I have just come back from the float glass works. At the cold end, two people still take sheets off the line by hand crane. They want a glass loading arm that lifts sheets off a roller conveyor, stands them on a rack, and can also do the reverse. The last stretch of conveyor, the place for the racks and one sample rack are ours to supply. We expect to sell twelve a year to lines like this.

- Payload 250 kg. The usual sheet is 3,100 mm across the line, 2,060 mm along it and 6 mm thick. Others run from 1,200 mm along the line and up to 15 mm thick. Orders of 10 mm and over reach 2,800 mm.
- Their rollers carry the glass at 940 mm.
- One sheet every 20 s.
- A rack holds 75 kN of glass. When it is full, an empty one must be in place within 90 s, and their truck changes the full one while loading goes on.
- The bay is 7.5 m wide and 5.0 m high. The hall crane lifts 2 t.
- Supply is 400 V three-phase, 17 kW running, and air at 6 bar. There is glass dust everywhere, so IP54.
- A held sheet must stay held if the mains fail or any one hose comes off. Emergency stops follow IEC 60204-1, category 1.
- Their own fitters will erect and service it. They build the control cabinet and the outer fence.

Making cost should stay under EUR 95,000, without the cabinet.

Our shop has turning, milling, a boring mill, welding, painting, saws, laser and flame cutting, a press brake and plate rolls. Regular suppliers do iron and aluminium castings, forgings, gear cutting, heat treatment, galvanising, extrusions, springs, and moulded plastic and rubber.

The designer's answer:

**The sheet hangs by friction**

A 3,100 x 2,060 sheet 15 mm thick weighs 240 kg, so 250 kg is a real load. Between flat and upright, suction must carry weight and friction together. At a friction of 0.5 the worst lean needs 2.45 kN x √5 = 5.5 kN. A 125 mm cup gives about 770 N at -70 kPa. Twenty cups give 15.4 kN, which is 2.8 times the need.

The cups sit on five bars 625 apart, six to a bar. Three rows cover a sheet of 1,070, and the others come in as sheets get longer. Each stem springs back 30 mm. A 6 mm sheet uses 12 of that at the rollers and a 15 mm sheet 21.

**Swinging arms or a bought robot**

A six-axis robot would have to carry the cup frame as well as the glass. That takes a machine of the 500 kg class, which would use up most of the cost aim. A gantry needs runways over conveyor and rack, in the way of the hall crane.

I choose two welded arms on one pivot 650 above the floor, with a cross beam between their tops. The beam's axis is 2,010 from the pivot. The arms lie 71° toward the conveyor at one end of the swing and 19° toward the rack at the other.

**Laying the cups flat without a wrist motor**

The beam must lie flat at the rollers and lean 4° at the rack. A motor at the arm top would have to hold about 2 kN m (an estimate) and add weight at the worst radius. Instead a mast on the beam is tied by a rod to a fixed boom. The rod's lever about the beam is 1.65 m or more at the ends of the swing and 1.24 m at its shortest between them, so 2 kN m becomes at most 1.6 kN in the rod. A longer mast would lower that further, but its top already sweeps to about 4.52 m under a 5.0 m roof.

The price is a single fixed path. The sheet must therefore lie in exactly the right place before it is picked. Two air-lifted stops rise behind it and the rollers creep it back against them. An eccentric cam sets each stop's face by 5 mm either way.

**A crank that cannot overrun**

With the arms down, 670 kg of beam, bars, mast and glass at 1.90 m makes 12.5 kN m. The arms bring it to about 14. A gearmotor on the pivot would hold all of that on its brake and rely on switches to stop.

I put a crank of 255 throw on the gearmotor, and a connecting rod to a rocker of 360 on the arm shaft. The swing is 2 x asin(255/360) = 90.2°, and both ends are dead centres, so the cups arrive slowly. At 11 kW and 1,450 rpm the motor gives 72.4 N m. Through 200:1 at 94% that is 13.6 kN m, against an estimated 7 at the crank. Its 80 N m brake holds 16 kN m there. Half a turn takes 4.1 s.

The gearmotor hangs on the crank shaft. Its 455 mm torque arm presses on a shelf with 30 kN at rated torque. Spherical roller bearings on adapter sleeves carry the shafts, and locking assemblies hold crank and rocker, so none of them needs a press on site and the arms can be set at any angle.

**Keeping two arms in step**

Only one end of the pivot is driven. Half the torque, 7 kN m, crosses 3,840 mm to the other arm through a tube of 245 x 10. It twists 0.19°, or 6.6 mm at the arm top. At the outermost bar 5.4 of that is left, and the cups' stroke takes it even with 15 mm glass: 21 + 5.4 = 26.4 of 30. Whether the rest covers the rollers' heights is to be measured.

**A beam that stores the vacuum**

The beam is a closed box anyway, so it also serves as two tanks. One holds the first, third and fifth bars, the other the second and fourth. Each has its own hose and non-return valve, and link hoses let either tank hold every cup. The valves are bistable and keep their position without current.

**Rollers and their drive**

Twenty-seven rollers at 200 pitch, with rubber rings of 120, form two separately driven sections, so the next sheet can wait. In each, one 1.5 kW gearmotor drives a line shaft by chain, and mitre gears turn the rollers. That costs less than a motor per roller. Glass and roller inertia come to about 500 kg. Reaching 0.67 m/s in 0.5 s takes 40 N m at the line shaft and 61 at the gearmotor, against 190 rated.

**A place for two racks in 7.5 m**

The machine takes 6.7 m of width. A second rack station beside the first would add more than 3 m, so the racks stand back to back on a turntable with a screen between them. Its drive gives 2.7 kN m. A full pack has about 15,000 kg m² and needs 0.8 to reach 6°/s in 2 s, which leaves the rest for the platform and friction.

Each rack steps back on profile rails as the pack grows. The rails fall 4°, square to the rack's back, so every sheet lands on the ledge. Glass, rack and carriage weigh about 80 kN and push down that slope with 5.6 kN. The screw jack gives 6.8.

At the cups a full pack stands 1.2 m off the turntable's axis and tips it with about 90 kN m. Of sixteen anchors on a 1,000 circle the worst pulls with 4 x 90 / (16 x 1.0) = 22.5 kN, or about 18 after the weight's relief. Whether the works' floor holds that isn't shown: the anchors have to be chosen for its concrete.

**Making twelve a year**

Castings would need patterns for a dozen pieces each, so the frames are sawn tube and laser-cut plate in S235, welded. S355 goes where the load asks for it: levers, welded-in shafts, the turntable's main beams and the rack's base. The crank shaft has no welds and is 42CrMo4. Crank and rocker are flame-cut from 100 plate. Seats for the main bearings, slewing drive and rails are machined after welding. Bars and cup housings are aluminium, to keep weight off the arm tops.

Motors, reducers, bearings, jacks, slewing drive, valves, cups and pump are bought.

**Hoses, erection and service**

Hoses and cables climb the boom and follow the rod. At each rod pin they hang in a loop, so the swing bends them and doesn't pull them. Floor trunking takes the other cables to one terminal box. Those of the swing drive go down into it too, because straight across they would hang about 0.7 m above the floor, in the way of the box's door.

The housing is anchored first. Crank, shaft and gearmotor follow, then arms and pedestal, main bearing and rocker, and the boom. The beam is hoisted on, the rod pinned and the cups levelled. The conveyor comes next, and the rocker is clamped with the cups pressed on a sheet on its rollers. Until then the rocker's locking assembly, tightened for the time being, is a provisional clamp: it holds 35 kN m against the arms' 14, and the gearmotor's brake holds the crank. Before that nothing holds the arms, so they must stand propped until the rocker has this clamp, the beam must wait for it, and the hall crane must carry the beam whenever the clamp is loosened. The turntable follows. Levers come out through a hatch in the housing's top, but the boom must come off first, because its foot covers the slot for the hoist's rope. Each length of line shaft lifts out by itself.

**Check against the brief**

- Payload 250 kg: met on suction, 2.8 times at the worst lean. Drive torque is to be tested.
- Sheet sizes: met up to 250 kg, which a full-width sheet of 2,800 passes above 11 mm. At 15 mm it weighs 326 kg, which is missed. The buyer must say whether such orders come; if so, beam, arms and swing drive must be recalculated for that weight and strengthened where they fall short. Three cup rows work from 1,070 and the top row from 2,750. That row presses beyond the rollers, so only glass of 10 mm and over may reach it.
- Glass height 940: met, with roller axes at 880 and rings of 60 radius.
- Taking sheets off a rack: the same path run backwards; to be tested.
- 20 s a sheet: two swings take 8.3 s at full speed. With ramps, stopping the sheet, gripping and release it is to be tested.
- 75 kN on a rack: the jack is sized for it, the anchors' hold is open as said above; to be tested full.
- Rack change in 90 s: met by drive speeds, with 30 s to turn and up to 15 s of stepping before and after. The truck works behind the screen, which is closed with 1.5 mm sheet, because mesh would let splinters through.
- Changing a rack while loading goes on: missed. Before release the light curtains of the works' fence must guard the way round the screen's ends while the arms work and the truck's way in while the turntable turns, and the turntable must stay locked until whoever unbolts the full rack has left it. Where the curtains stand, and a lock that leaves the arms running, have to be worked out with the works; then the change is to be tested.
- Bay: met, 6.7 m wide and 4.52 m high.
- Crane: met. The heaviest lift is the housing, 0.10 m³ of steel or about 0.8 t.
- Erection by their own fitters: missed. How the arms are propped before the rocker is clamped, and where the crane takes hold of the beam, have to be worked out.
- Service by them: not shown. Taking out the rocker frees the arms, so it needs the same props and crane hold.
- 400 V: met. 17 kW: the motors total 17.35 kW at their shafts, so the turntable turns only while the arms wait. That leaves 16.6 before losses, though the swing needs only about half its rating. The draw over a cycle has to be worked out, then measured.
- Air at 6 bar: met; it feeds the stops and the blow-off.
- IP54: to be tested. Most bearings are sealed and the terminal box is IP65.
- Mains failure: about 2.1 times the need remains if the brake closes at full speed, an estimate to be tested. So is how long the tanks hold a sheet with the pump off.
- Lost hose: at least seventeen of the twenty cups stay on vacuum; to be tested.
- Category 1 stop: drives ramp down in 0.5 s, then lose power, and the vacuum stays on. To be tested with the works' cabinet.
- Cost under EUR 95,000: not costed. Shop hours and suppliers' prices have to be added up before release. The single swing motor, the linkage, the line shafts and the welded frames serve it.

The weak spot is the fixed path: another rack lean or roller height means a new linkage. Whether the other lines share both is a question for the buyer.

Two changes named above are not in the model yet: it lacks the props and crane support for erecting the arms and beam, and it lacks the light curtains and the turntable's lock.

design.py (build123d, millimetres) builds the pieces and their assembly, and ends with product, the parts list, where each made piece names the folder of its shop programs. Its other words: bodies: what moves as one, the first standing still; joins: how the copies of a body hold; joints: a tree, each at 0 in the pose drawn; stops: copies that meet at the end of a range; loops: pins that close a linkage; couples: gears, screws, belts and cables; springs: their two ends; cables: drawn only; order: each copy with the way it comes from, and how far; show: about six seconds of the product at work; stands: false if it is held, hung or bolted down; mounted: what a wall, door or bench holds; carries: the load of its use; yearly: how many are made in a year; spec: the ratings, loads, sizes and flows of such a product; drives: what moves each axis; tools: tool points with their payload. Part 1 of 6:

FILE: design.py
"""Swing-arm loader and stacker for flat glass, with its roller conveyor and rack turntable.

A crank and connecting rod in the blue housing swing two arms through 90 degrees. Arms, mast, rod and boom
close a four-bar linkage that lays the suction cups flat over the rollers and stands them up at the rack.
x lies across the conveyor, y runs along it toward the rack, and the origin is under the middle of the arm pivot.
"""

import math

from build123d import *


# ---------------------------------------------------------------- sizes
# Hollow sections are (width, height, wall), plates (length, width, thickness), round steps (diameter, length).
CLEAR = {4: 4.5, 6: 6.6, 8: 9, 10: 11, 12: 13.5, 16: 17.5, 20: 22, 24: 26}  # ISO 273 clearance holes
BOLT_HEAD = {6: (10, 4), 10: (16, 6.4), 12: (18, 7.5), 16: (24, 10), 20: (30, 12.5), 24: (36, 15)}  # ISO 4017: across flats, height
NUT_H = {12: 10.8, 20: 18, 24: 21.5}  # ISO 4032
CAP_HEAD = {4: (7, 3), 8: (13, 6), 12: (18, 10)}  # ISO 4762: head, key
G14, G12, G34 = 13.16, 20.96, 26.44  # ISO 228 pipe threads G1/4, G1/2 and G3/4
SENSOR_THREAD = 18  # IEC 60947-5-2 barrel, M18 x 1
ANCHOR, FLOOR_T = 16, 20  # the fitter levels the floor plates on shims and sets their M16 anchors
FIT_UP = 0.3  # on the diameter of a hole that something is welded into
LEAD_IN = 1  # the chamfer at the mouth of a bore
SCREW_PAD, EARTH_LUG, TOOTHED_WASHER = (30, 30, 10), (12, 24, 1.5), (11, 6.4, 0.7)  # a pad gives a thin wall a full M6 thread
BUSH_L, BUSH_T, GROMMET_WALL, GROMMET_LIP = 15, 2, 3.5, 1.5  # tube plugs, edge bushes and grommets
CLIP_W, CLIP_WALL, CLIP_LEGS, CLIP_REACH = 15, 2.8, 2, 11  # DIN 3016 P-clips: width, band and liner, both legs, and from the line to the screw
SNAP_RIM, SNAP_WALL, SNAP_BARB, SNAP_NOSE = 2, 1.5, 0.5, 4  # snap-in hole plugs
MOTOR_LID = (2, 6, 9)  # on a motor's terminal box: gasket, lid and screw head

PASS_HEIGHT = 940
SHEET = (3100, 2060, 6)

# Linkage
PIVOT_Z = 650
ARM_X = 1920
ARM_LEAN, ARM_SET, ARM_LENGTH = 6, 245, 1995  # the tube leans toward the conveyor and stands behind the pivot
BEAM_LEAN = 20  # of the suction bars from upright
CUP_FACE = 360  # from the beam's axis
CUP_PRESS = 12  # how far the sheet pushes the sprung cups back at each end of the swing
MAST_TILT, MAST_FOOT, MAST_PIN = 35, -68, 1645
ROD_X, ANCHOR_Y = 1805, -2060  # the rod's fixed pin lies behind the head
CRANK_AT = (-195, 1460)
CRANK_THROW, ROCKER_THROW = 255, 360
SWING = 2 * math.degrees(math.asin(CRANK_THROW / ROCKER_THROW))


def polar(length, angle):
    """(y, z) at an angle from upright, positive toward the rack."""
    return Vector(length * math.sin(math.radians(angle)), length * math.cos(math.radians(angle)))


def heading(v):
    return math.degrees(math.atan2(v.X, v.Y))


def knee(a, near, b, far):
    """The point that lies near from a and far from b, on the right of the line from a to b."""
    span = (b - a).length
    return a + polar(near, heading(b - a) + math.degrees(math.acos((near**2 + span**2 - far**2) / (2 * near * span))))


# Housing
HOUSING_X, HOUSING_W, HOUSING_HALF, HOUSING_TOP = 2300, 420, 545, 1920
HOUSING_IN, HOUSING_OUT = HOUSING_X - HOUSING_W / 2, HOUSING_X + HOUSING_W / 2
HOUSING_BASE, HOUSING_ANCHORS = (540, 1290, FLOOR_T), (420, 1190)
WALL_T, BACK_T, TOP_T = 15, 10, 20
WALL_H = HOUSING_TOP - TOP_T - HOUSING_BASE[2]
FRONT_T, FRONT_R, FRONT_RETURN = 8, 24, 80
FRONT_FOLD = [(s * (HOUSING_W - FRONT_T) / 2, y - HOUSING_HALF) for s, y in ((-1, FRONT_RETURN), (-1, FRONT_T / 2), (1, FRONT_T / 2), (1, FRONT_RETURN))]
DOOR, DOOR_Z, DOOR_LAP, DOOR_SCREWS = (370, 1450, 3), 1135, 25, (346, 470, 2, 4)
DOOR_HEAD, DOOR_PINS, DOOR_LIFT = 85, [(s * 110, 690) for s in (-1, 1)], 16  # the door hangs by two keyholes while its screws are out
DOOR_PIN, DOOR_PIN_HEAD, DOOR_PIN_THREAD = (8, 6), (13, 5.5), (6, 11)  # ISO 7379 shoulder screw
HANDLE, HANDLE_X = (120, 45, 12), 100  # hole spacing, height and bar
SIGHT_D, SIGHT_COVER, SIGHT_PCD, SIGHT_T = 70, 170, 96, 15
LOCK_DRIVER = 20  # under the sight cover, a hole lies in line with each screw of the crank's locking assembly
WALL_HOLES = {"Sight window": (50, (-420, 1100)), "Wall plug": (30, (-420, 1840))}  # what closes the holes for a look at the connecting rod and for a lifting shackle
FRONT_SCREW_X, FRONT_SCREWS_Z = -90, (1285, 1690)
# A hoist lowers the levers through the hatch, and its rope follows a slot that the boom's foot closes
HATCH, HATCH_AT, ROPE_SLOT = (260, 480), (-30, 270), (140, 600)
HATCH_COVER, HATCH_COVER_AT, HATCH_SCREWS = (308, 488, 3), (HATCH_AT[0], 285), (284, 220, 2, 3)
# The main bearing goes in through the outer wall, and a straight driver reaches its screws and the rocker's there
PIVOT_PORT, PIVOT_COVER, PIVOT_SCREWS = 296, (340, 3), (320, 6)
NAME_PLATE, NAME_PLATE_AT = (130, 70, 2), (25, 1190)
# A partition carries the crank's inner bearing; its rib boxes it in with the outer wall, front and top
PARTITION_X, PARTITION_Y, PARTITION_Z, RIB_T, RIB_R, RIB_IN = 2410, 70, 910, 8, 24, 15
RIB_FOLD = [(20 - HOUSING_HALF, PARTITION_Z + RIB_IN), (PARTITION_Y - RIB_IN, PARTITION_Z + RIB_IN), (PARTITION_Y - RIB_IN, HOUSING_TOP - TOP_T)]
RIB_W, SENSOR_PORT, DEAD_CENTRE_REACH = HOUSING_OUT - PARTITION_X - 2 * WALL_T, 36, 90
SENSOR_TAIL, SENSOR_PLUG, SENSOR_PLUG_Y = (8, 25), ((15, 60), (9, 15)), 250  # the dead centre sensors' leads end in plugs on the open wall
SHELF, SHELF_Y, SHELF_TOP, SHELF_GUSSET, SHELF_GUSSET_Y = (400, 240, 20), -290, 935, (400, 600, 8), 105
BRACE_W, BRACE_T, BRACE_R, BRACE_KNEE, BRACE_SLOPE = 2 * SHELF_GUSSET_Y - SHELF_GUSSET[2] - FIT_UP, 8, 24, 530, 33
RISER, RISER_Y, RISER_Z = (150, 80, 3), -455, (260, 1900)

# Main bearings, shafts and levers. Every seat slides together and is then clamped.
SHAFT_D, SEAT_D, SEAL_OD, SEAL_W = 125, 120, 150, 12  # DIN 3760 shaft seal
MAIN_BORE, MAIN_OD, MAIN_W, MAIN_FLOAT = 140, 210, 53, 3  # ISO 15 size 23028 K
ADAPTER_L, ADAPTER_NUT = 82, (165, 24)  # ISO 2982 adapter sleeve H 3028
CARTRIDGE_D, CARTRIDGE_L, CAP_T, SPIGOT_D, SHOULDER_D, SHOULDER_L = 280, 64, 12, 225, 190, 5
CARTRIDGE_PCD, CARTRIDGE_BOLTS, CARTRIDGE_SINK = 250, 8, (20, 14)  # sunk screws leave the adapter's nut free for a hook spanner
CAP_BOLTS, CAP_TAP = (4, 180 / CARTRIDGE_BOLTS), 18  # count and first angle, and depth; the cap goes on when that nut is tight and locked
CONROD_X, LEVER_X, LEVER_T, LEVER_HUB, LEVER_EYE = 2170, 2210, 100, 280, 130
LOCK_OD, LOCK_L, LOCK_HEAD, LOCK_SCREWS = 165, 96, (21, 14), 15  # a lever's locking assembly holds 35 kN m, and sets the arms at any angle to the rocker
LOCK_PCD = (LOCK_OD + SEAT_D) / 2
LIFTING_EYE, LIFTING_EYE_AT = (12, 24), 200  # thread and depth for a DIN 580 eye bolt, and how far along a lever's upper flank
PIN_D, PIN_HEAD, PIN_FLATS, PIN_NUT = 60, (72, 20), (65, 14), (55, 75, 17)  # GUK 11 nut: thread, outside, thickness
EYE_OD, EYE_BALL, EYE_W, EYE_RING_W = 90, 80, 44, 36  # ISO 12240-1 GE60
EYE_BORE, EYE_SHOULDER, CIRCLIP, CIRCLIP_GROOVE = EYE_OD - 0.03, 82, (7, 3), (93.5, 3.15)  # M7, and a DIN 472 circlip 90 x 3
PIN_SPACER = (74, LEVER_X - CONROD_X - EYE_W / 2)
CONROD_T, CONROD_EYE, CONROD_W = 50, 140, 70
DRIVE_D, DRIVE_L, DRIVE_KEY, DRIVE_KEY_DEPTH = 100, 305, (280, 28, 16), 10  # DIN 6885 key for a shaft of 100
END_WASHER = (130, 25)  # bears on the end of the reducer's hollow shaft

# Swing gearmotor
REDUCER_X, REDUCER_L, REDUCER_W, REDUCER_FOOT, REDUCER_RISE = 2660, 340, 400, 280, 380
REDUCER_BOLTS, REDUCER_RATIO, REDUCER_HUB, REDUCER_HUB_OUT = (270, 340), 200, 140, 10
SWING_MOTOR_D, SWING_ADAPTER, SWING_STATOR, SWING_COWL, SWING_ENCODER = 220, 130, 380, 200, (90, 70)
SWING_MOTOR_BOX = (180, 60, 150)
# The gearmotor hangs on the crank shaft; its arm presses on the shelf's lug through rubber, with 30 kN at the rated torque
TORQUE_ARM, TORQUE_FOOT, TORQUE_WEB, TORQUE_LUG, TORQUE_EYE = 455, (REDUCER_L, REDUCER_W, 20), (380, 45, 10), (150, 218, 25), 33
TORQUE_BUFFER, SHELF_LUG, LUG_GUSSET = (130, 21, 40), (130, 135, 25), (80, 110, 10)

# Pedestal
PEDESTAL_X = -2135
SOLE, PEDESTAL_BASE, PEDESTAL_TOP, PEDESTAL_LIFT = (500, 860, 25), (380, 740, 20), (230, 580, 25), 110
PEDESTAL_STUDS, STUD_L, SOLE_ANCHORS = (250, 660), 200, (420, 780)
PEDESTAL_FOOT_W, PEDESTAL_HEAD_W, PEDESTAL_L, PEDESTAL_T = 330, 190, 550, 10
PLUMMER_H, PLUMMER_FOOT, PLUMMER_BOLTS, PLUMMER_D, PLUMMER_W, PLUMMER_SLEEVE, PLUMMER_BORE = 140, (120, 410, 40), 350, 270, 185, 110, 110  # ISO 113 size 524
PEDESTAL_H = PIVOT_Z - PLUMMER_H - PEDESTAL_TOP[2] - PEDESTAL_LIFT - PEDESTAL_BASE[2]
PEDESTAL_SLOPE = math.degrees(math.atan((PEDESTAL_FOOT_W - PEDESTAL_HEAD_W) / 2 / PEDESTAL_H))
PEDESTAL_SIDE_L = 359

# Arms
ARM_TUBE, ARM_BOTTOM, ARM_CAP = (150, 200, 6), 60, (150, 220, 20)
CHEEK_T, CHEEK_R, CHEEK_TOE, CHEEK_TOP, CHEEK_BACK, CHEEK_HEEL = 15, 165, 190, (250, 470), 330, 40
LID_T, LID_R = 6, 9
LID_FOLD = [(ARM_SET - ARM_TUBE[1] / 2, 175), (-150, 175), (-150, -20)]
TORQUE_D, TORQUE_WALL, TORQUE_HALF = 245, 10, 2020
# The outer disc lies 15 inside the tube, for a fillet of leg 10, and has one of leg 14 on each side round the shaft:
# the torque's range of 20 kN m shears both with 40 MPa or less
DISC_T, DISC_IN, DISC_SPAN, PLUG_WELD, SHAFT_ROOT = 20, 25, 245, 20, 1720
# Pillow blocks: bore, height, foot (length, width, thickness), bolt spacing, bolt, body (diameter, width), ring (diameter, length, short end), grub screw
UCP205 = dict(bore=25, height=36.5, foot=(140, 38, 15), bolts=105, bolt=10, body=(69, 23), ring=(33.7, 34.1, 14.3), grub=6)
UCP210 = dict(bore=50, height=57.2, foot=(206, 60, 21), bolts=159, bolt=16, body=(114, 38), ring=(62.5, 51.6, 19), grub=10)
SET_BACK = 5  # of a shaft's shoulder from its pillow block, for the weldments' tolerance; the grub screws locate the shaft
ARM_TOP = ARM_LENGTH - UCP210["height"] - ARM_CAP[2]

# Beam: x along it, y toward the cups, z up the bars
BEAM_HALF, BEAM_BACK, BEAM_FACE, BEAM_H, BEAM_T, BEAM_R, BEAM_END_T = 1750, -120, 200, 280, 5, 8, 25
BEAM_FOLD = [(BEAM_FACE, (BEAM_H - BEAM_T) / 2), (BEAM_BACK + BEAM_T / 2, (BEAM_H - BEAM_T) / 2), (BEAM_BACK + BEAM_T / 2, -BEAM_H / 2)]
BEAM_FLANGE, FLANGE_ROWS = (2 * (BEAM_HALF + BEAM_END_T), 370, 8), 330
# A bulkhead behind four of the bars parts the beam into five cells, and is welded to the flange through a slot. Tubes join the cells to two tanks:
# the long pipe's holds the first, third and fifth bar, the short pipe's the second and fourth
BULKHEAD_T, TANK_TUBE_Z, TANK_TUBE_OVER = 6, 60, 15
TANK_PLUG_AT, BEAM_TAB, BEAM_TAB_AT = (-800, 55), (110, 20, 6), (-1120, -100)  # x and z on the beam's back
STUB_D, STUB_IN, STUB_OUT = 65, 15, 45
PIPE_D, PIPE_WALL, PIPE_R, PIPE_OFF, PIPE_LEG = 26.9, 2.6, 45, 50, 105
PIPES = {"Long pipe": (-1250, 1400, 15), "Short pipe": (1170, 1330, -40)}  # x where it enters the beam, x of the hose, z
HOSE_D, BEAM_CABLE_D, AIR_D = 27, 12, 8
UNION, CHECK_VALVE = (10, 12, 14), (70, 30)  # a union's socket, hexagon and thread; a valve's body and ferrule
ROD_LANES = ((30, -25, HOSE_D), (5, -40, HOSE_D), (-20, -26, BEAM_CABLE_D), (-27, -14, AIR_D))  # x, y and diameter of what is tied along the rod
HOSE_TIE, HOSE_TIE_IN = (9, 1.5), (430, 550)  # the outer ties stand so far from the head's and the mast's pin
STAY, STAY_X = (PIPE_OFF + 25, 50, 12), (-1160, 100, 1080)
MAST, MAST_X, MAST_OVER, MAST_DOUBLER = (80, 80, 6), 1730, 75, (80, 200, 6)
# Two gussets in the rod's plane take the mast's moment to a plate that lies on the beam's end and on a bulkhead; the cell under it is no part of a tank
MAST_PLATE, MAST_GUSSET, MAST_GUSSET_Y = (120, 335, 12), (200, 45, 8), (-103, 170)  # a gusset's length up the mast, lap across it and thickness; y of its heel and toe
MAST_BULKHEAD_X, MAST_FROM = MAST_X - MAST_PLATE[0] / 2, MAST_PLATE[2] / math.cos(math.radians(MAST_TILT))
GUIDE, GUIDE_AT, GUIDE_FACE = (200, 25, 8), (400, 1290), 16
# Each line passes from the rod to the mast in a loop through the axis of their pin, so that the swing bends it and never pulls it
GUIDE_LANES, LOOP_LANES = (45, 95, 140, 175), (120, 150, 175, 190)  # from the mast's side, in the clips and at the pin
ROD_PIN_D, ROD_PIN_BACK = 40, 52
ROD_TUBE, ROD_WALL, ROD_THREAD, PLUG_HEAD, PLUG_L, PLUG_GAP = 48.3, 3.2, 24, 15, 50, 60
ROD_END_BORE, ROD_END_BALL, ROD_END_BALL_W, ROD_END_EYE, ROD_END_W, ROD_END_L, ROD_END_THREAD = 25, 42.86, 31, 60, 22, 94, 57  # ISO 12240-4 M24 x 2

# Suction bars
BAR, BAR_PITCH, BARS, BAR_FROM, BAR_TO, BAR_BOLTS = (50, 50, 4), 625, 5, -1040, 1560, 240
BAR_SLEEVE = (16, 2.5)  # takes a bolt's pull through the hollow bar
BAR_X = [(k - (BARS - 1) / 2) * BAR_PITCH for k in range(BARS)]
HOLE_PITCH, FLANGE_HOLES = BAR_PITCH / 10, 55
SADDLE, SADDLE_WINDOW = (175, BEAM_FLANGE[1], 12), (110, 150)
BAR_Y = BEAM_FACE + BEAM_FLANGE[2] + SADDLE[2]
CUP_Z = (-990, -620, -300, 300, 870, 1380)
# Each hose has its own valve, which is latched shut where the sheet doesn't cover its cups: the four work from sheets of 1070, 1670, 2240 and 2750.
# The top row presses beyond rollers and rack, so that sheets which reach it are 10 thick or more
BRANCHES = (CUP_Z[2::-1], CUP_Z[3:4], CUP_Z[4:5], CUP_Z[5:])
CUP_D, CUP_H, CUP_HEX, CUP_THREAD = 125, 32, (17, 6), 9.5
CUP_STROKE = 30
CAN, CAN_NECK, CAN_FLOOR, CAN_THREAD, CAN_BORE = (50, 115), (30, 64), 12, 40, 38.5
CUP_CAP, CUP_CAP_SPIGOT, PASSAGE, PORT_DEPTH = (80, 22), 12, 10, 14
CAP_SEAT, CAP_RING = (41, 3), (37, 2)  # the O-ring lies in the thread's relief, squeezed 15%
STEM_D, STEM_COLLAR, O_RING, O_RING_AT, O_RING_GROOVE = 20, (34, 8), (15, 2.5), 40, (15.6, 3.4)  # the ring slides, squeezed 12%
STEM_OUT = CUP_FACE - CUP_H - BAR_Y
SPRING_D, SPRING_WIRE, SPRING_FREE, SPRING_COILS = 28, 2.5, 105, 9
SPRING_L = CAN[1] - CUP_CAP_SPIGOT - CAN_FLOOR - STEM_COLLAR[1]
NECK_NUT = (CAN_NECK[0], 45, 12)  # GUK 6 nut
STEM_BUSH, STEM_FLATS, GUIDE_FLATS, CAP_FLATS = (23, 20), (18, 10), (46, 14), (55, 6)  # flats are across and long
FITTING_H, FITTING_REACH, BRANCH_D = 15.5, 23.5, 8
VALVE, VALVE_OFF, VALVE_PORT, VALVE_COILS, SWITCH_X = (80, 90, 45), 160, 25, (70, 36, 25), (-330, 330)
GALLERY_W, GALLERY_AT = 22, (32, 68)  # in front of the bars, the blow-off air passes below the coils, and the vacuum link between the blocks above them
JUNCTION, JUNCTION_X, PACK_SENSOR_X = (170, 40, 50), 24 * HOLE_PITCH, 16.5 * HOLE_PITCH

# Boom
BOOM_X, BOOM_Y, BOOM_RISE, BOOM_TUBE = 2250, -205, 36, (200, 180, 6)
BOOM_FOOT, BOOM_FOOT_Y, BOOM_BOLTS = (290, 580, 20), -250, (240, 170, 2, 4)
KNEE, KNEE_Y = (150, 150, 6), -455
DUCT, DUCT_FROM, DUCT_L = (50, 110, 3), 470, 1590
HEAD, HEAD_Y, HEAD_Z, HEAD_X, HEAD_CAP_T = (150, 150, 5), -2230, 3345, (1155, 2340), 5
HEAD_PLATE_T, HEAD_LIP, HEAD_SEAT, LUG_T, LUG_R = 8, 45, 365, 12, 38
HEAD_VENTS = ((20, 1930), (12, 2190))  # diameter and x
STRAP, STRAP_X = (30, 130, 3), 2080
HEAD_CLIP_X, HEAD_CLIP_AT, HEAD_CLIP_PITCH = 1995, (40, 125), 40  # the rear clips' x, and both rows from the head's front
BOOM_Z = HOUSING_TOP + BOOM_FOOT[2]
BOOM_L = (HEAD_Z - HEAD_PLATE_T - BOOM_Z) / math.sin(math.radians(BOOM_RISE))

# The linkage, worked out as (y, z): the rod's fixed pin lies where the cups come down flat on the sheet
PIVOT = Vector(0, PIVOT_Z)
ARM_REACH = math.hypot(ARM_SET, ARM_LENGTH)
ARM_ANGLE = heading(Vector(ARM_SET, ARM_LENGTH)) - ARM_LEAN
ARM_DOWN = -math.degrees(math.acos((PASS_HEIGHT + SHEET[2] + CUP_FACE - CUP_PRESS - PIVOT_Z) / ARM_REACH))
MAST_ARM = Vector(MAST_FOOT, BEAM_H / 2) + polar(MAST_PIN, -MAST_TILT)
BEAM_AT, BEAM_DOWN, BEAM_UP = (PIVOT + polar(ARM_REACH, angle) for angle in (ARM_ANGLE, ARM_DOWN, ARM_DOWN + SWING))
MAST_AT, MAST_DOWN = (at + polar(MAST_ARM.length, heading(MAST_ARM) + lean) for at, lean in ((BEAM_AT, BEAM_LEAN), (BEAM_DOWN, 90)))
MAST_MID, MAST_WAY = (MAST_AT + MAST_DOWN) / 2, MAST_AT - MAST_DOWN
ANCHOR_AT = Vector(ANCHOR_Y, MAST_MID.Y - (ANCHOR_Y - MAST_MID.X) * MAST_WAY.X / MAST_WAY.Y)
ROD_LENGTH = (MAST_AT - ANCHOR_AT).length
RACK_LEAN = heading(knee(BEAM_UP, MAST_ARM.length, ANCHOR_AT, ROD_LENGTH) - BEAM_UP) - heading(MAST_ARM)
SWING_DOWN = ARM_ANGLE - ARM_DOWN
# The crank's dead centres are the two ends of the swing
CRANK = Vector(*CRANK_AT)
ROCKER_MID = heading(CRANK - PIVOT) - math.degrees(math.acos(ROCKER_THROW * math.cos(math.radians(SWING / 2)) / (CRANK - PIVOT).length))
CONROD_LENGTH = (CRANK - PIVOT).length * math.sin(math.radians(heading(CRANK - PIVOT) - ROCKER_MID))
ROCKER_ANGLE = ROCKER_MID - SWING / 2 + SWING_DOWN
ROCKER_PIN = PIVOT + polar(ROCKER_THROW, ROCKER_ANGLE)
CRANK_PIN = knee(CRANK, CRANK_THROW, ROCKER_PIN, CONROD_LENGTH)
DEAD_CENTRES = [CRANK + polar(CRANK_THROW, ROCKER_MID + s * 90) for s in (-1, 1)]

# Conveyor
ROLLER_PITCH, ROLLER_D, ROLLER_WALL, ROLLER_HALF = 200, 88.9, 3, 1840
RING_D, RING_BORE, RING_W, RING_PITCH, RINGS = 120, 87, 22, 156, 24
ROLLER_Z = PASS_HEIGHT - RING_D / 2
ROLLER_BORE, ROLLER_DISC_T, ROLLER_DISC_IN, ROLLER_DISC_SPAN, JOURNAL_D, JOURNAL_IN = 84, 8, 4, 80, 32, 100  # two turned discs hold a journal true in the bored tube
BLOCK_X, LINE_X, LINE_D = 1868, -1985, UCP205["bore"]
MITRE_MODULE, MITRE_TEETH, MITRE_FACE, MITRE_BACK, MITRE_HUB, MITRE_SCREW_AT = 4, 16, 14, 58, 45, 49  # greased; each gear is slid to its backlash and locked
LINE_LENGTH, LINE_GAP, COUPLING = 1198, 2, (45, 75)  # each length of line shaft lifts out by itself
RAIL, RAIL_X, STRIP = (80, 160, 4), 1850, (40, 30)
STRIP_TOP = ROLLER_Z - UCP205["height"]
RAIL_TOP, RAIL_OUT = STRIP_TOP - STRIP[1], RAIL_X + RAIL[0] / 2
# y of each section's ends, first roller, chain, legs, line shaft brackets and couplings
SECTIONS = {
    "Table": dict(start=-790, end=-4438, roller=-1140, rollers=17, chain=-1040, legs=(-890, -2410, -3930), brackets=(-930, -1230, -1830, -2430, -3030, -3630, -4230), couplings=(-2030, -3230)),
    "Infeed": dict(start=-4444, end=-6440, roller=-4540, rollers=10, chain=-4840, legs=(-4690, -6210), brackets=(-4630, -5030, -5630, -6230), couplings=(-5230,)),
}
BRACKET, BRACKET_GUSSET, LINE_SHIM_T = (167, 80, 18), (135, 150, 8), 2  # a peel shim sets each line shaft bearing to the rollers' height
BRACKET_Z = STRIP_TOP - LINE_SHIM_T - BRACKET[2]
DRIVE_BRACKET_W, DRIVE_BRACKET_AT = 40, 34  # a bearing so far from the chain takes its pull
COVER_T, COVER_R, COVER_IN, COVER_OUT, COVER_TOP, COVER_BEVEL, COVER_RETURN, COVER_SCREW = 2, 6, 1892, 2063, 920, (44, 30), 27, (2046, 28)
COVER_LOW = BRACKET_Z - COVER_T / 2
COVER_FOLD = [(-COVER_IN, COVER_TOP), (COVER_BEVEL[0] - COVER_OUT, COVER_TOP), (-COVER_OUT, COVER_TOP - COVER_BEVEL[1]), (-COVER_OUT, COVER_LOW), (COVER_RETURN - COVER_OUT, COVER_LOW)]
# A tray under the gears and a comb beside them close the cover on the drive side
TRAY_W, TRAY_NOTCH, COMB_T, COMB_NOTCH = 146, (96, 30), 3, 29
FOOT, FOOT_ANCHORS, FOOT_TONGUE, FOOT_BOLTS_Z = (120, 260, FLOOR_T), 215, (100, 170, 12), (110, 150)
LEG_L = RAIL_TOP - RAIL[1] - FOOT[2]
TIE, TIE_Z, TIE_PLATE, TIE_BOLTS = (80, 80, 3), 340, (140, 130, 20), (110, 90)
LEG_SLEEVE = (20, 3)  # takes a tie bolt's pull through the hollow leg
TIE_HALF = RAIL_X - RAIL[0] / 2 - TIE_PLATE[2]
TROUGH, TROUGH_X, TROUGH_OVER, TROUGH_PORT = (60, 60, 2), -1760, 90, (40, -3200)
TROUGH_Z = TIE_Z + TIE[1] / 2 + SCREW_PAD[2]
RAIL_CAP_T = 3
# Chain 08B-1 and its sprockets
CHAIN_PITCH, CHAIN_ROLLER, CHAIN_INSIDE, CHAIN_PLATE, CHAIN_H, CHAIN_LINKS, CHAIN_CENTRES = 12.7, 8.51, 7.75, 1.7, 11.8, 56, 234.4
LINE_TEETH, MOTOR_TEETH, TOOTH_W, SPROCKET_L, SPROCKET_SCREW_AT = 15, 23, 7.2, 28, 15
LINE_KEY, LINE_KEY_DEPTH, LINE_KEY_AT = (36, 8, 7), 4, 10  # DIN 6885 key for a shaft of 25, and its middle from the chain
LINE_PITCH_R, MOTOR_PITCH_R = (CHAIN_PITCH / 2 / math.sin(math.pi / n) for n in (LINE_TEETH, MOTOR_TEETH))
CHAIN_SLOPE = math.degrees(math.asin((LINE_PITCH_R - MOTOR_PITCH_R) / CHAIN_CENTRES))
CHAIN_RUN = (CHAIN_LINKS - LINE_TEETH * (0.5 + CHAIN_SLOPE / 180) - MOTOR_TEETH * (0.5 - CHAIN_SLOPE / 180)) / 2  # pitches in a straight run
LINE_PHASE, MOTOR_PHASE, MITRE_PHASE = 90 - CHAIN_SLOPE, 90 - CHAIN_SLOPE - (math.ceil(CHAIN_RUN) - CHAIN_RUN) * 360 / MOTOR_TEETH, 180 / MITRE_TEETH
MOTOR_Z = ROLLER_Z - CHAIN_CENTRES
GEAR_CASE, GEAR_CASE_Y, GEAR_FOOT, GEAR_BOLTS = (170, 180), 35, 115, (130, 120)
MOTOR_D, MOTOR_FINS, MOTOR_COWL, MOTOR_BOX, OIL_PLUG_AT = 176, 215, 140, (50, 110, 110), (162, -85)
MOTOR_PLATE, MOTOR_GUSSET = (185, 200, 10), (160, 120, 8)
SHIM_T, SHIMS = 2, 2  # taking one out from under a gearmotor tightens its chain
MOTOR_SEAT = MOTOR_Z - GEAR_FOOT - SHIMS * SHIM_T
GUARD_R, GUARD_TAPER, GUARD_TOP, GUARD_T, GUARD_W, GUARD_FRONT, GUARD_EYE, GUARD_LUG = 82, 10, 818, 2, 52, 22, 36, (50, 110, 3)
GUARD_LUG_Z, GUARD_SCREWS = 745, 70
REGULATOR_Z, REGULATOR_PAD, REGULATOR_SCREWS = 560, (110, 50, 8), 84
POST, POST_X, POST_H, POST_FOOT, POST_ANCHORS = (70, 70, 3), 2300, 1092, (160, 160, FLOOR_T), 115
BRIDGE, BRIDGE_Y, SENSOR_X = (70, 70, 2), (-4055, -5175), (-810, 1070)
BRIDGE_VENT, BRIDGE_VENTS = 8, [(-1250, 0), (-570, 0), *((x, 18) for x in SENSOR_X)]  # x, and height over the middle
SENSOR_TAB, SENSOR_OUT = (40, 160, 4), 175  # from the bridge's middle, so that the sensor looks between two rollers
SHEET_Y, SHEET_FEED = (-2430, -5410), 800
# Two stops rise behind a sheet, and the rollers creep it back against them. Turning a cam moves its face 5 each way
STOP_X, STOP_TIE_Y, STOP_TIE_Z, STOP_PAD, STOP_PAD_AT = 4 * RING_PITCH, -3285, RAIL_TOP - RAIL[1] / 2, (270, 140, 12), (45, 40)
CAM, CAM_OFF, CAM_SINK, CAM_LIFT, CAM_OVERRUN, EDGE_SENSOR_IN = (50, 45), 5, 25, 30, 30, 10
CYLINDER, CYLINDER_FOOT, CYLINDER_BOLTS, CYLINDER_PLATE, CYLINDER_H, CYLINDER_BORE, CYLINDER_ROD, CYLINDER_GUIDES = (112, 48, 85), (166, 48, 10), 140, (110, 44, 12), 100, 32, 16, 78
VALVE_PLATE, VALVE_PLATE_X, STOP_VALVE, STOP_VALVE_X, STOP_VALVE_BOLTS, TIE_JUNCTION_X = (320, 150, 8), -1450, (70, 40, 50), -110, 50, 60

# Turntable, about its own axis
TURN_Y = 2400
PACK_WEIGHT = 75000  # N of glass on a rack: its whole ledge of 480, in sheets of the size drawn
# A rack is changed and turned with its carriage stepped back. The full pack's 92 kN m at the cups pull on an anchor with 18 kN. The sole is grouted.
TURN_SOLE, TURN_ANCHORS, TURN_GUSSET, TURN_GUSSETS, DRIVER_HOLE = (1100, 520, 25), (1000, 16), (260, 15, 15), 8, 40  # outside, bore, thickness; reach, toe, thickness
COLUMN_D, COLUMN_WALL, COLUMN_TOP, CABLE_PORT = 559, 10, 160, (50, 80)
SLEW_D, SLEW_BORE, SLEW_CASE_H, SLEW_H, SLEW_RING_D, SLEW_PCD, SLEW_BOLTS, SLEW_FLANGE_T = 680, 400, 95, 140, 560, (620, 480), 16, 30
SLEW_SEAT = 3  # faced off flange and hub plate after welding, which leaves a pilot on each
SLEW_Z = COLUMN_TOP + SLEW_FLANGE_T - SLEW_SEAT
SLEW_WORM, SLEW_MOTOR = (390, 130, 520), (140, 300)
HUB_PLATE, HUB_HOLE, HUB_SEAT_D, TABLE_BEAM = (600, 800, 30), 300, 570, (100, 250, 6)
HUB_BEAM = (*TABLE_BEAM[:2], 8)
TABLE_Z = SLEW_Z + SLEW_H + HUB_PLATE[2] - SLEW_SEAT
TABLE_TOP = TABLE_Z + TABLE_BEAM[1]
TRACK_X, TABLE_HALF, HUB_BEAM_Y = 640, 1790, 340
# A sensor sees one of two flags when a rack stands square to the arms
FLAG, FLAG_AT, INDEX_POST, INDEX_POST_AT, INDEX_TAB, INDEX_Z = (40, 12, 10), (440, -HUB_BEAM_Y), (30, 30, 2), (368, -368), (120, 44, 6), TABLE_Z - 74
# The tracks fall toward the middle by the rack's lean, so that a rack steps square to its back and every sheet lands on the ledge
LEAN_COS, LEAN_TAN = math.cos(math.radians(RACK_LEAN)), math.tan(math.radians(RACK_LEAN))
STEP, STEP_BACK = 600, 130
STEP_MID = STEP / 2 - STEP_BACK
CARRIAGE_Y, CARRIAGE_Z, CARRIAGE_L, CARRIAGE_HALF, SLIDER_SPAN = -1190, 820, 1000, 1100, 680
SIDE_L, SLIDER_DRIVER = CARRIAGE_L - 2 * RAIL[0], 18
TRACK_W, TRACK_H, TRACK_PITCH, TRACK_SCREWS, TRACK_SINK, SLIDER, SLIDER_TOP, SLIDER_BOLTS = 28, 26, 80, 19, 12, (60, 98), 45, 40  # profile rail size 30
TRACK_L, TRACK_Z = TRACK_SCREWS * TRACK_PITCH, 712  # the height of the rails' seats under the carriage's middle
BED, BED_SEAT, BED_TAP, WEDGE_T, PAD, PAD_SEAT = (45, 25), 4, 14, 15, (100, 120, 20), (64, 2)  # both seats are milled after welding
PAD_POST, PAD_TOP = (80, 80, 4), SLIDER_TOP + PAD[2] - PAD_SEAT[1]
SHORT_POST, LONG_POST = (CARRIAGE_Z - TRACK_Z - (PAD_TOP + s * SLIDER_SPAN / 2 * LEAN_TAN) * LEAN_COS for s in (1, -1))
# The carriage's end beams meet two buffers on a post, 30 beyond each end of the working travel
TRACK_STOP_X, TRACK_STOP_TOP, BUFFER, BUFFER_STUD, BUFFER_Z = -200, 930, (75, 50), (12, 20), 885
STEP_HALF = (CARRIAGE_L / 2 - RAIL[0] - PAD_POST[0] / 2 - BUFFER[1]) / LEAN_COS
JACK_BEAM_Y = -CARRIAGE_Y - STEP_MID * LEAN_COS
APRON, APRON_FLAT, APRON_TIP, DECK, DECK_HOLE = (2760, 190, 6), 1560, 125, (400, CARRIAGE_L, 4), 90
JACK, JACK_Y, JACK_ROD, JACK_RAM_L, JACK_PAD, JACK_FOOT_T, JACK_BOLTS, JACK_MOTOR = 70, (890, -60), 40, 850, (150, 90, 12), 10, 116, (140, 330)  # y from the front foot
JACK_LUG, JACK_LUG_UNDER, JACK_THREAD = (70, 60), 30, 92
SCREEN, SCREEN_X, SCREEN_TOP, SCREEN_FOOT_T = (80, 80, 3), 1200, 3705, 10
SCREEN_SHEET_T, SCREEN_LAP = 1.5, 20  # a sheet closes each opening, and laps onto the frame all round
# Rack
SKID, SKID_X = (200, 120, 4), 650
RACK_LUG, RACK_NUT, RACK_BOLTS_Y = (60, 60, 16), (50, 50, 15), 680  # four bolts hold a rack against the cups' push
RACK_BOLT_X = SKID_X + SKID[0] / 2 + RACK_LUG[0] / 2
# Two cones lead a rack home from 18 aside; turned round, its eye plates stand on their tips
CONE, CONE_LAND, CONE_TIP, CONE_SPIGOT, CONE_Y, RACK_EYE = (50, 70), 14, 14, (32, 132), 120, (80, 340, 16)
CONE_BEARER = (60, 120, 4)  # a cone's spigot passes through the deck and both walls of this tube
CONE_X = SKID_X - SKID[0] / 2 - RACK_EYE[0] / 2
SKID_Z = CARRIAGE_Z + RAIL[1] + DECK[2]
BEARER, BEARER_L, BEARER_Y = (100, 60, 4), 2100, (-1620, -1335, -740)
BEARER_TOP = SKID_Z + SKID[1] + BEARER[1]
UPRIGHT, UPRIGHT_X, UPRIGHT_L, LEDGE, LEDGE_L, PACK_T = (60, 60, 3), (-900, -300, 300, 900), 2050, (60, 40, 3), 490, 10
PROP, PROP_AT = (40, 40, 3), 900
# y, on the turntable, of the uprights' front at the bearers' top: at the front end of the working travel the first sheet meets the cups
RACK_TOE = BEAM_UP.X + (CUP_FACE - CUP_PRESS + STEP_BACK + SHEET[2] + PACK_T) / LEAN_COS + (BEARER_TOP - BEAM_UP.Y) * LEAN_TAN - TURN_Y
LEDGE_WEDGE = (RACK_TOE - BEARER_Y[0]) * LEAN_TAN  # holds a ledge square to the back
# y of the stops' faces: a sheet's edge that lies there arrives on the ledge's pad
STOP_Y = BEAM_DOWN.X + (Vector(RACK_TOE + TURN_Y, BEARER_TOP) - BEAM_UP).dot(polar(1, RACK_LEAN)) + LEDGE[1] + PACK_T

# Fence, terminal box and pump
FENCE_AT, FENCE_TURN, FENCE_L, FENCE_H, FENCE_POST, FENCE_RAIL, FENCE_RAILS_Z = (-2325, -820), 111, 1250, 2825, (50, 50, 3), (30, 30, 2), (190, 1060, 2790)
MESH_PITCH, MESH_WIRE = 150, 2
BOX, BOX_AT, BOX_Z = (230, 475, 475), (3550, 20), 905  # the gearmotor slides off its shaft in front of it
PUMP, PUMP_AT = (300, 620, 280), (2830, 560)
# Stop stations on the fence, a post by the turntable, the infeed's rail and the far bridge post
STATION_PAD_T, STATION_Z, STATION_ARM_L, STATION_ARM_Y, STATION_POST_AT, STATION_BRIDGE_Z = 12, 1250, 130, -6080, (2855, 2550), 1000
# Floor trunking: the middle line of each route, from a window in the lid to the window under the terminal box
TRUNK, TRUNK_WINDOW, CROSSING_Y, BRIDGE_RUN_X = (100, 50, 1.5), 90, -705, 2440
TO_FRONT, TO_BACK = [(BOX_AT[0], CROSSING_Y), (BOX_AT[0], BOX_AT[1] - 140)], [(BOX_AT[0], BOX_AT[1] + 140)]
ROUTES = {
    **{name: [(x, CROSSING_Y), *TO_FRONT] for name, x in (("fence", -2090), ("trough", TROUGH_X), ("far leg", 1950), ("housing", BRIDGE_RUN_X), ("riser", 2620))},
    **{y: [(BRIDGE_RUN_X, y + 50), (BRIDGE_RUN_X, CROSSING_Y), *TO_FRONT] for y in BRIDGE_Y},
    **{name: [(x, y), (BOX_AT[0], y), *TO_BACK] for name, x, y in (("turntable", 660, TURN_Y), ("post", STATION_POST_AT[0], TURN_Y), ("pump", 3070, PUMP_AT[1] + 100))},
    "drive": [(HOUSING_OUT + 190, RISER_Y), (HOUSING_OUT + 190, BOX_AT[1] + 140), *TO_BACK],
    "sensors": [(HOUSING_OUT + 120, BOX_AT[1] + 140), *TO_BACK],
}

# ---------------------------------------------------------------- sketches that many pieces share
UP, DOWN = (Align.CENTER, Align.CENTER, Align.MIN), (Align.CENTER, Align.CENTER, Align.MAX)


def box_section(width, height, wall):
    with BuildSketch() as section:
        RectangleRounded(width, height, 2 * wall)
        RectangleRounded(width - 2 * wall, height - 2 * wall, wall, mode=Mode.SUBTRACT)
    return section.sketch


def ring_section(outside, inside):
    with BuildSketch() as section:
        Circle(outside / 2)
        Circle(inside / 2, mode=Mode.SUBTRACT)
    return section.sketch


def plate_outline(length, width, corner=0):
    with BuildSketch() as outline:
        RectangleRounded(length, width, corner) if corner else Rectangle(length, width)
    return outline.sketch


def gusset_outline(width, height, toe=12):
    """A gusset with its square corner at the origin, along +x and -y, and blunt tips."""
    with BuildSketch() as outline:
        Polygon((0, 0), (0, -height), (toe, -height), (width, -toe), (width, 0), align=None)
    return outline.sketch


def folded_section(points, thickness, radius):
    """Sheet that is bent along a middle line, with one inner radius."""
    with BuildSketch() as section:
        with BuildLine():
            FilletPolyline(*points, radius=radius + thickness / 2)
        trace(line_width=thickness)
    return section.sketch


def link_outline(length, big, small):
    """Two eyes, at the origin and along +y, joined by their tangents."""
    lean = math.degrees(math.asin((big - small) / 2 / length))
    low, high = polar(big / 2, 90 - lean), Vector(0, length) + polar(small / 2, 90 - lean)
    with BuildSketch() as outline:
        with BuildLine():
            Line(low, high)
            ThreePointArc(high, (0, length + small / 2), (-high.X, high.Y))
            Line((-high.X, high.Y), (-low.X, low.Y))
            ThreePointArc((-low.X, low.Y), (0, -big / 2), low)
        make_face()
    return outline.sketch


def stepped(start, *steps, lead=1, bore=False):
    """(radius, z) along round steps of (diameter, length), with a lead-in chamfer on each free corner."""
    sign, radii, points, z = -1 if bore else 1, [1e6 * bore, *(d / 2 for d, _ in steps), 1e6 * bore], [], start
    for k, (d, length) in enumerate(steps):
        before, after = (max(0, min(lead, length / 3, sign * (d / 2 - radii[k + j]) / 2)) for j in (0, 2))
        points += [(d / 2 - sign * before, z), (d / 2, z + before)] if before > 0.1 else [(d / 2, z)]
        z += length
        points += [(d / 2, z - after), (d / 2 - sign * after, z)] if after > 0.1 else [(d / 2, z)]
    return points


def half_section(outside, inside=None):
    """The half section of a turned piece, to be revolved about z."""
    with BuildSketch(Plane.XZ) as section:
        Polygon(*outside, *(inside or [(0, outside[0][1]), (0, outside[-1][1])])[::-1], align=None)
    return section.sketch


def mitre(at, angle):
    """The plane of a saw cut through z = at that rises toward +x."""
    return Plane((0, 0, at), z_dir=(-math.sin(math.radians(angle)), 0, math.cos(math.radians(angle))))


def spanner_flats(across, z):
    """What is milled off a round piece, from z upward, to leave two flats."""
    with BuildSketch(Plane.XY.offset(z)) as waste:
        with GridLocations(1, 2 * across, 1, 2):
            Rectangle(2 * across, across)
    return waste.sketch


def finned_section(diameter, fins=36):
    with BuildSketch() as section:
        Circle(diameter * 0.43)
        with PolarLocations(diameter * 0.45, fins):
            Rectangle(diameter * 0.1, diameter * 0.02)
    return section.sketch


# ---------------------------------------------------------------- standard parts
def make_bolt(d, length):
    flats, height = BOLT_HEAD[d]
    with BuildPart() as bolt:
        with BuildSketch():
            RegularPolygon(flats / 2, 6, major_radius=False)
        extrude(amount=height)
        Cylinder(d / 2, length, align=DOWN)
        chamfer(bolt.edges().group_by(Axis.Z)[0], 0.6)
    return bolt.part


def make_cap_screw(d, length):
    head, key = CAP_HEAD[d]
    with BuildPart() as screw:
        Cylinder(head / 2, d, align=UP)
        Cylinder(d / 2, length, align=DOWN)
        with BuildSketch(Plane.XY.offset(d)):
            RegularPolygon(key / 2, 6, major_radius=False)
        extrude(amount=-0.55 * d, mode=Mode.SUBTRACT)
    return screw.part


def make_set_screw(d, length):
    with BuildPart() as screw:
        Cylinder(d / 2, length, align=DOWN)
        chamfer(screw.edges().group_by(Axis.Z)[0], 0.6)
        with BuildSketch():
            RegularPolygon(d / 4, 6, major_radius=False)
        extrude(amount=-0.45 * length, mode=Mode.SUBTRACT)
    return screw.part


def make_nut(d, height):
    with BuildPart() as nut:
        with BuildSketch():
            RegularPolygon(BOLT_HEAD[d][0] / 2, 6, major_radius=False)
            Circle(d / 2, mode=Mode.SUBTRACT)
        extrude(amount=height)
    return nut.part


def make_slotted_nut(thread, outside, thickness):
    with BuildPart() as nut:
        extrude(ring_section(outside, thread), amount=thickness)
        with PolarLocations(outside / 2, 4):
            Box(0.07 * outside, 0.09 * outside, thickness, align=UP, mode=Mode.SUBTRACT)
    return nut.part


def make_pillow_block(bore, height, foot, bolts, bolt, body, ring, grub):
    """Housing and outer ring: the shaft lies along y, the bolts on x."""
    with BuildPart() as block:
        extrude(plate_outline(*foot[:2], 0.3 * foot[1]), amount=foot[2])
        with BuildSketch(Plane.XZ):
            with Locations((0, height)):
                Circle(body[0] / 2)
            Polygon((-0.56 * body[0], foot[2]), (0.56 * body[0], foot[2]), (0.49 * body[0], height), (-0.49 * body[0], height), align=None)
        extrude(amount=body[1] / 2, both=True)
        with Locations(Pos(0, 0, height) * Rot(90, 0, 0)):
            Cylinder(ring[0] / 2 + 0.05, foot[1], mode=Mode.SUBTRACT)
            Cylinder(0.6 * ring[0] + 0.05, 0.25 * body[1] + 0.1, mode=Mode.SUBTRACT)  # the race
            with Locations((0, 0, -0.31 * body[1]), Pos(0, 0, 0.31 * body[1]) * Rot(180, 0, 0)):
                Cylinder(0.38 * body[0], foot[1], align=DOWN, mode=Mode.SUBTRACT)  # the seals lie a little deep
        with GridLocations(bolts, 1, 2, 1):
            Hole(CLEAR[bolt] / 2)
    return block.part


def grub_offset(ring, grub, **_):
    """From a pillow block's middle to its grub screw."""
    return ring[1] - ring[2] - 0.85 * grub


def make_pillow_ring(bore, height, body, ring, grub, **_):
    """Inner ring and balls; the long end with the grub screw points to -y."""
    with BuildPart() as inner:
        with Locations(Pos(0, 0, height) * Rot(90, 0, 0)):
            with Locations((0, 0, -ring[2])):
                Cylinder(ring[0] / 2, ring[1], align=UP)
            Cylinder(0.6 * ring[0], 0.25 * body[1])
            Hole(bore / 2)
        with Locations((0, -grub_offset(ring, grub), height)):
            Cylinder(grub / 2, ring[0], align=UP, mode=Mode.SUBTRACT)
    return inner.part


def make_grommet(hole, wall):
    """Its groove takes the wall from z = 0 up."""
    lip = (hole + 2 * GROMMET_LIP, GROMMET_LIP)
    with BuildPart() as grommet:
        revolve(half_section(stepped(-GROMMET_LIP, lip, (hole, wall), lip, lead=0.6), stepped(-GROMMET_LIP, (hole - 2 * GROMMET_WALL, wall + 2 * GROMMET_LIP), bore=True)), Axis.Z)
    return grommet.part


def make_tube_insert(width, height, wall, plug=False):
    """An open edge bush or a plug: its rim covers a tube's edge at z = 0, its sleeve points to +z."""
    with BuildPart() as insert:
        extrude(plate_outline(width - 1, height - 1, 2 * wall), amount=-BUSH_T)
        extrude(plate_outline(width - 2 * wall + 0.2, height - 2 * wall + 0.2, wall + 0.1), amount=BUSH_L)
        extrude(plate_outline(width - 2 * (wall + BUSH_T), height - 2 * (wall + BUSH_T), wall), amount=BUSH_L, both=not plug, mode=Mode.SUBTRACT)
    return insert.part


def make_hole_plug(hole, wall):
    """Its head lies on z = 0, and its four legs snap in under the wall."""
    r, tip = hole / 2, -wall - SNAP_NOSE
    with BuildPart() as plug:
        revolve(half_section([(r - SNAP_BARB, tip), (r + SNAP_BARB, -wall), (r, -wall), (r, 0), (r + SNAP_RIM, 0), (r + SNAP_RIM / 2, SNAP_RIM)],
                             [(r - SNAP_WALL, tip), (r - SNAP_WALL, 0), (0, 0), (0, SNAP_RIM)]), Axis.Z)
        with PolarLocations(r, 4):
            Box(r, r, -tip, align=DOWN, mode=Mode.SUBTRACT)
    return plug.part


def clip_eye(d):
    """The middle of what a P-clip holds, from its screw's seat."""
    return Pos(-d / 2 - CLIP_REACH, 0, d / 2 + CLIP_WALL)


def make_p_clip(d):
    """Band and rubber liner; what it holds runs along y."""
    with BuildPart() as clip:
        with BuildSketch():
            Circle(CLIP_W / 2)
            Rectangle(d / 2 + CLIP_REACH, CLIP_W, align=(Align.MAX, Align.CENTER))
        extrude(amount=CLIP_LEGS)
        Hole(CLEAR[6] / 2)
        extrude(clip_eye(d) * Rot(90, 0, 0) * ring_section(d + 2 * CLIP_WALL, d), amount=CLIP_W / 2, both=True)
    return clip.part


def make_parallel_key(length, width, height):
    with BuildPart() as key:
        with BuildSketch():
            SlotOverall(length, width)
        extrude(amount=height)
    return key.part


def box_lid(length, width):
    """The lid of a motor's terminal box on its gasket, with four screws; it stands on z = 0."""
    gasket, thickness, head = MOTOR_LID
    with BuildPart(mode=Mode.PRIVATE) as lid:
        extrude(plate_outline(length - 2 * gasket, width - 2 * gasket, 5), amount=gasket)
        extrude(Pos(0, 0, gasket) * plate_outline(length, width, 6), amount=thickness)
        fillet(lid.edges().group_by(Axis.Z)[-1], 3)
        with GridLocations(length - 2.2 * head, width - 2.2 * head, 2, 2):
            Cylinder(head / 2, gasket + thickness + 3, align=UP)
    return lid.part


def make_toothed_washer():
    outside, inside, thickness = TOOTHED_WASHER
    with BuildPart() as washer:
        with BuildSketch():
            add(ring_section(outside, inside))
            with PolarLocations(outside / 2, 12):
                Rectangle(2, 0.8, mode=Mode.SUBTRACT)
        extrude(amount=thickness)
    return washer.part


def make_earth_lug():
    """The crimp barrel points to -y."""
    width, reach, thickness = EARTH_LUG
    with BuildPart() as lug:
        Cylinder(width / 2, thickness, align=UP)
        with Locations((0, -reach / 2)):
            Box(8, reach, thickness, align=UP)
        with Locations(Pos(0, -reach, 4) * Rot(90, 0, 0)):
            Cylinder(3.75, 11, align=DOWN)
        Hole(CLEAR[6] / 2)
    return lug.part


def make_barrel_sensor(reach=60, tail=(12, 35)):
    """An M18 sensor with its lock nut, whose face bears on z = 0; it looks along -z."""
    with BuildPart() as sensor:
        with BuildSketch():
            RegularPolygon(12, 6, major_radius=False)
        extrude(amount=4)
        Cylinder(SENSOR_THREAD / 2, reach, align=DOWN)
        Cylinder(SENSOR_THREAD / 2, 15, align=UP)
        Cylinder(tail[0] / 2, tail[1], align=UP)  # M12 plug, or the sleeve of a fixed lead
    return sensor.part

def make_sensor_plug():
    """An M12 plug in its socket, along z."""
    body, sleeve = SENSOR_PLUG
    with BuildPart() as plug:
        revolve(half_section(stepped(-body[1] / 2 - sleeve[1], sleeve, body, sleeve)), Axis.Z)
    return plug.part


# ---------------------------------------------------------------- housing
def make_housing_base():
    with BuildPart() as base:
        extrude(plate_outline(*HOUSING_BASE[:2], 20), amount=HOUSING_BASE[2])
        with GridLocations(HOUSING_ANCHORS[0] / 2, HOUSING_ANCHORS[1], 3, 2):
            Hole(CLEAR[ANCHOR] / 2)
    return base.part


def wall_outline():
    """A side wall in (y, z)."""
    with BuildSketch() as outline:
        with Locations((FRONT_RETURN / 2, HOUSING_BASE[2] + WALL_H / 2)):
            Rectangle(2 * HOUSING_HALF - FRONT_RETURN, WALL_H)
    return outline.sketch


def cartridge_seat(at):
    """The bore and the tapped holes of a bearing cartridge."""
    with BuildSketch() as seat:
        with Locations(at):
            Circle(SPIGOT_D / 2)
            with PolarLocations(CARTRIDGE_PCD / 2, CARTRIDGE_BOLTS):
                Circle(12 / 2)
    return seat.sketch


def make_inner_wall():
    with BuildPart() as wall:
        extrude(wall_outline(), amount=WALL_T)
        extrude(cartridge_seat(PIVOT), amount=WALL_T, mode=Mode.SUBTRACT)
        with Locations(CRANK):
            Hole(SIGHT_D / 2)
            with PolarLocations(SIGHT_PCD / 2, 4):
                Hole(6 / 2)
            with PolarLocations(LOCK_PCD / 2, LOCK_SCREWS):
                Hole(LOCK_DRIVER / 2)
        for d, at in WALL_HOLES.values():
            with Locations(at):
                Hole(d / 2)
    return wall.part


def make_outer_wall():
    with BuildPart() as wall:
        extrude(wall_outline(), amount=WALL_T)
        extrude(cartridge_seat(CRANK), amount=WALL_T, mode=Mode.SUBTRACT)
        with Locations(*DEAD_CENTRES):
            Hole(SENSOR_PORT / 2)
        with Locations(*[(SENSOR_PLUG_Y, at.Y) for at in DEAD_CENTRES]):
            Hole(6 / 2)
        with Locations(PIVOT):
            Hole(PIVOT_PORT / 2)
            with PolarLocations(PIVOT_SCREWS[0] / 2, PIVOT_SCREWS[1]):
                Hole(6 / 2)
    return wall.part


def make_partition():
    front = FRONT_T - HOUSING_HALF
    with BuildPart() as plate:
        with BuildSketch():
            with Locations((front, PARTITION_Z)):
                Rectangle(PARTITION_Y - front, HOUSING_TOP - TOP_T - PARTITION_Z, align=Align.MIN)
        extrude(amount=WALL_T)
        extrude(cartridge_seat(CRANK), amount=WALL_T, mode=Mode.SUBTRACT)
        with Locations(*DEAD_CENTRES):
            Hole(SENSOR_THREAD / 2)
    return plate.part


def make_partition_rib():
    with BuildPart() as rib:
        extrude(folded_section(RIB_FOLD, RIB_T, RIB_R), amount=RIB_W, dir=(0, 0, 1))
    return rib.part


def make_housing_front():
    with BuildPart() as front:
        extrude(folded_section(FRONT_FOLD, FRONT_T, FRONT_R), amount=WALL_H, dir=(0, 0, 1))
        with Locations(*[Pos(FRONT_SCREW_X, -HOUSING_HALF, z - HOUSING_BASE[2]) * Rot(90, 0, 0) for z in FRONT_SCREWS_Z]):
            Hole(6 / 2, depth=FRONT_T)
    return front.part


def make_housing_back():
    with BuildPart() as back:
        with BuildSketch():
            with Locations((0, HOUSING_BASE[2] + WALL_H / 2)):
                Rectangle(HOUSING_W - 2 * WALL_T, WALL_H)
            with Locations((0, DOOR_Z + (DOOR_LAP - DOOR_HEAD) / 2)):
                RectangleRounded(DOOR[0] - 2 * DOOR_LAP, DOOR[1] - DOOR_LAP - DOOR_HEAD, 20, mode=Mode.SUBTRACT)
        extrude(amount=BACK_T)
        with Locations((0, DOOR_Z)):
            with GridLocations(*DOOR_SCREWS):
                Hole(6 / 2)
            with Locations(*DOOR_PINS):
                Hole(6 / 2)
    return back.part


def make_housing_top():
    with BuildPart() as top:
        with BuildSketch() as outline:
            Rectangle(HOUSING_W, 2 * HOUSING_HALF)
            fillet(outline.vertices().group_by(Axis.Y)[0], FRONT_R + FRONT_T)
            with Locations(HATCH_AT):
                RectangleRounded(*HATCH, 20, mode=Mode.SUBTRACT)
                RectangleRounded(*ROPE_SLOT, 40, align=(Align.CENTER, Align.MAX), mode=Mode.SUBTRACT)
        extrude(amount=TOP_T)
        with Locations(HATCH_COVER_AT), GridLocations(*HATCH_SCREWS):
            Hole(6 / 2)
        with Locations((BOOM_X - HOUSING_X, BOOM_FOOT_Y)), GridLocations(*BOOM_BOLTS):
            Hole(16 / 2)
    return top.part


def make_hatch_cover():
    with BuildPart() as cover:
        extrude(plate_outline(*HATCH_COVER[:2], 10), amount=HATCH_COVER[2])
        with GridLocations(*HATCH_SCREWS):
            Hole(CLEAR[6] / 2)
    return cover.part


def make_pivot_cover():
    with BuildPart() as cover:
        Cylinder(PIVOT_COVER[0] / 2, PIVOT_COVER[1], align=UP)
        with PolarLocations(PIVOT_SCREWS[0] / 2, PIVOT_SCREWS[1]):
            Hole(CLEAR[6] / 2)
    return cover.part


def make_door():
    with BuildPart() as door:
        with BuildSketch():
            RectangleRounded(*DOOR[:2], 10)
            with Locations(*DOOR_PINS):
                with Locations((0, -DOOR_LIFT / 2)):
                    SlotCenterToCenter(DOOR_LIFT, DOOR_PIN[0] + 0.5, rotation=90, mode=Mode.SUBTRACT)
                with Locations((0, -DOOR_LIFT)):
                    Circle(DOOR_PIN_HEAD[0] / 2 + 2, mode=Mode.SUBTRACT)
        extrude(amount=DOOR[2])
        with GridLocations(*DOOR_SCREWS):
            Hole(CLEAR[6] / 2)
        with GridLocations(2 * HANDLE_X, HANDLE[0], 2, 2):
            Hole(CLEAR[6] / 2)
    return door.part


def make_door_pin():
    """Its shoulder seats on z = 0."""
    with BuildPart() as pin:
        revolve(half_section(stepped(-DOOR_PIN_THREAD[1], DOOR_PIN_THREAD, DOOR_PIN, DOOR_PIN_HEAD, lead=0.4)), Axis.Z)
        with BuildSketch(Plane.XY.offset(DOOR_PIN[1] + DOOR_PIN_HEAD[1])):
            RegularPolygon(2, 6, major_radius=False)
        extrude(amount=-3.3, mode=Mode.SUBTRACT)
    return pin.part


def make_door_handle():
    """Its tapped feet stand on z = 0, along y."""
    span, height, bar = HANDLE
    with BuildPart() as handle:
        with BuildLine() as bow:
            FilletPolyline(*[(0, s * span / 2, z) for s, z in ((-1, 0), (-1, height), (1, height), (1, 0))], radius=1.5 * bar)
        with BuildSketch(Plane.XY.shift_origin((0, -span / 2, 0))):
            Circle(bar / 2)
        sweep(path=bow.line)
        with GridLocations(1, span, 1, 2):
            Hole(6 / 2, depth=14)
    return handle.part


def make_sight_cover():
    with BuildPart() as cover:
        Cylinder(SIGHT_COVER / 2, SIGHT_T, align=UP)
        with PolarLocations(SIGHT_PCD / 2, 4):
            Hole(CLEAR[6] / 2)
    return cover.part


def make_name_plate():
    with BuildPart() as plate:
        extrude(plate_outline(*NAME_PLATE[:2], 5), amount=NAME_PLATE[2])
    return plate.part


def make_reducer_shelf():
    with BuildPart() as shelf:
        extrude(plate_outline(*SHELF[:2]), amount=SHELF[2])
    return shelf.part


def make_shelf_lug():
    """The buffers' bolt passes through the origin."""
    with BuildPart() as lug:
        extrude(Pos(0, SHELF_TOP + SHELF_LUG[1] / 2 - CRANK.Y + TORQUE_ARM) * plate_outline(*SHELF_LUG[:2]), amount=SHELF_LUG[2])
        Hole(CLEAR[20] / 2)
    return lug.part


def make_lug_gusset():
    with BuildPart() as gusset:
        extrude(gusset_outline(*LUG_GUSSET[:2]), amount=LUG_GUSSET[2])
    return gusset.part


def make_shelf_gusset():
    with BuildPart() as gusset:
        extrude(gusset_outline(*SHELF_GUSSET[:2], 25), amount=SHELF_GUSSET[2])
    return gusset.part


BRACE_RISE = BRACE_KNEE - BRACE_T / 2 * math.sin(math.radians(BRACE_SLOPE))
BRACE_FOLD = [(BRACE_T / 2, -SHELF_GUSSET[1]), (BRACE_T / 2, -BRACE_KNEE), (BRACE_T / 2 + BRACE_RISE * math.tan(math.radians(BRACE_SLOPE)), BRACE_RISE - BRACE_KNEE)]


def make_shelf_brace():
    with BuildPart() as brace:
        extrude(folded_section(BRACE_FOLD, BRACE_T, BRACE_R), amount=BRACE_W, dir=(0, 0, 1))
    return brace.part
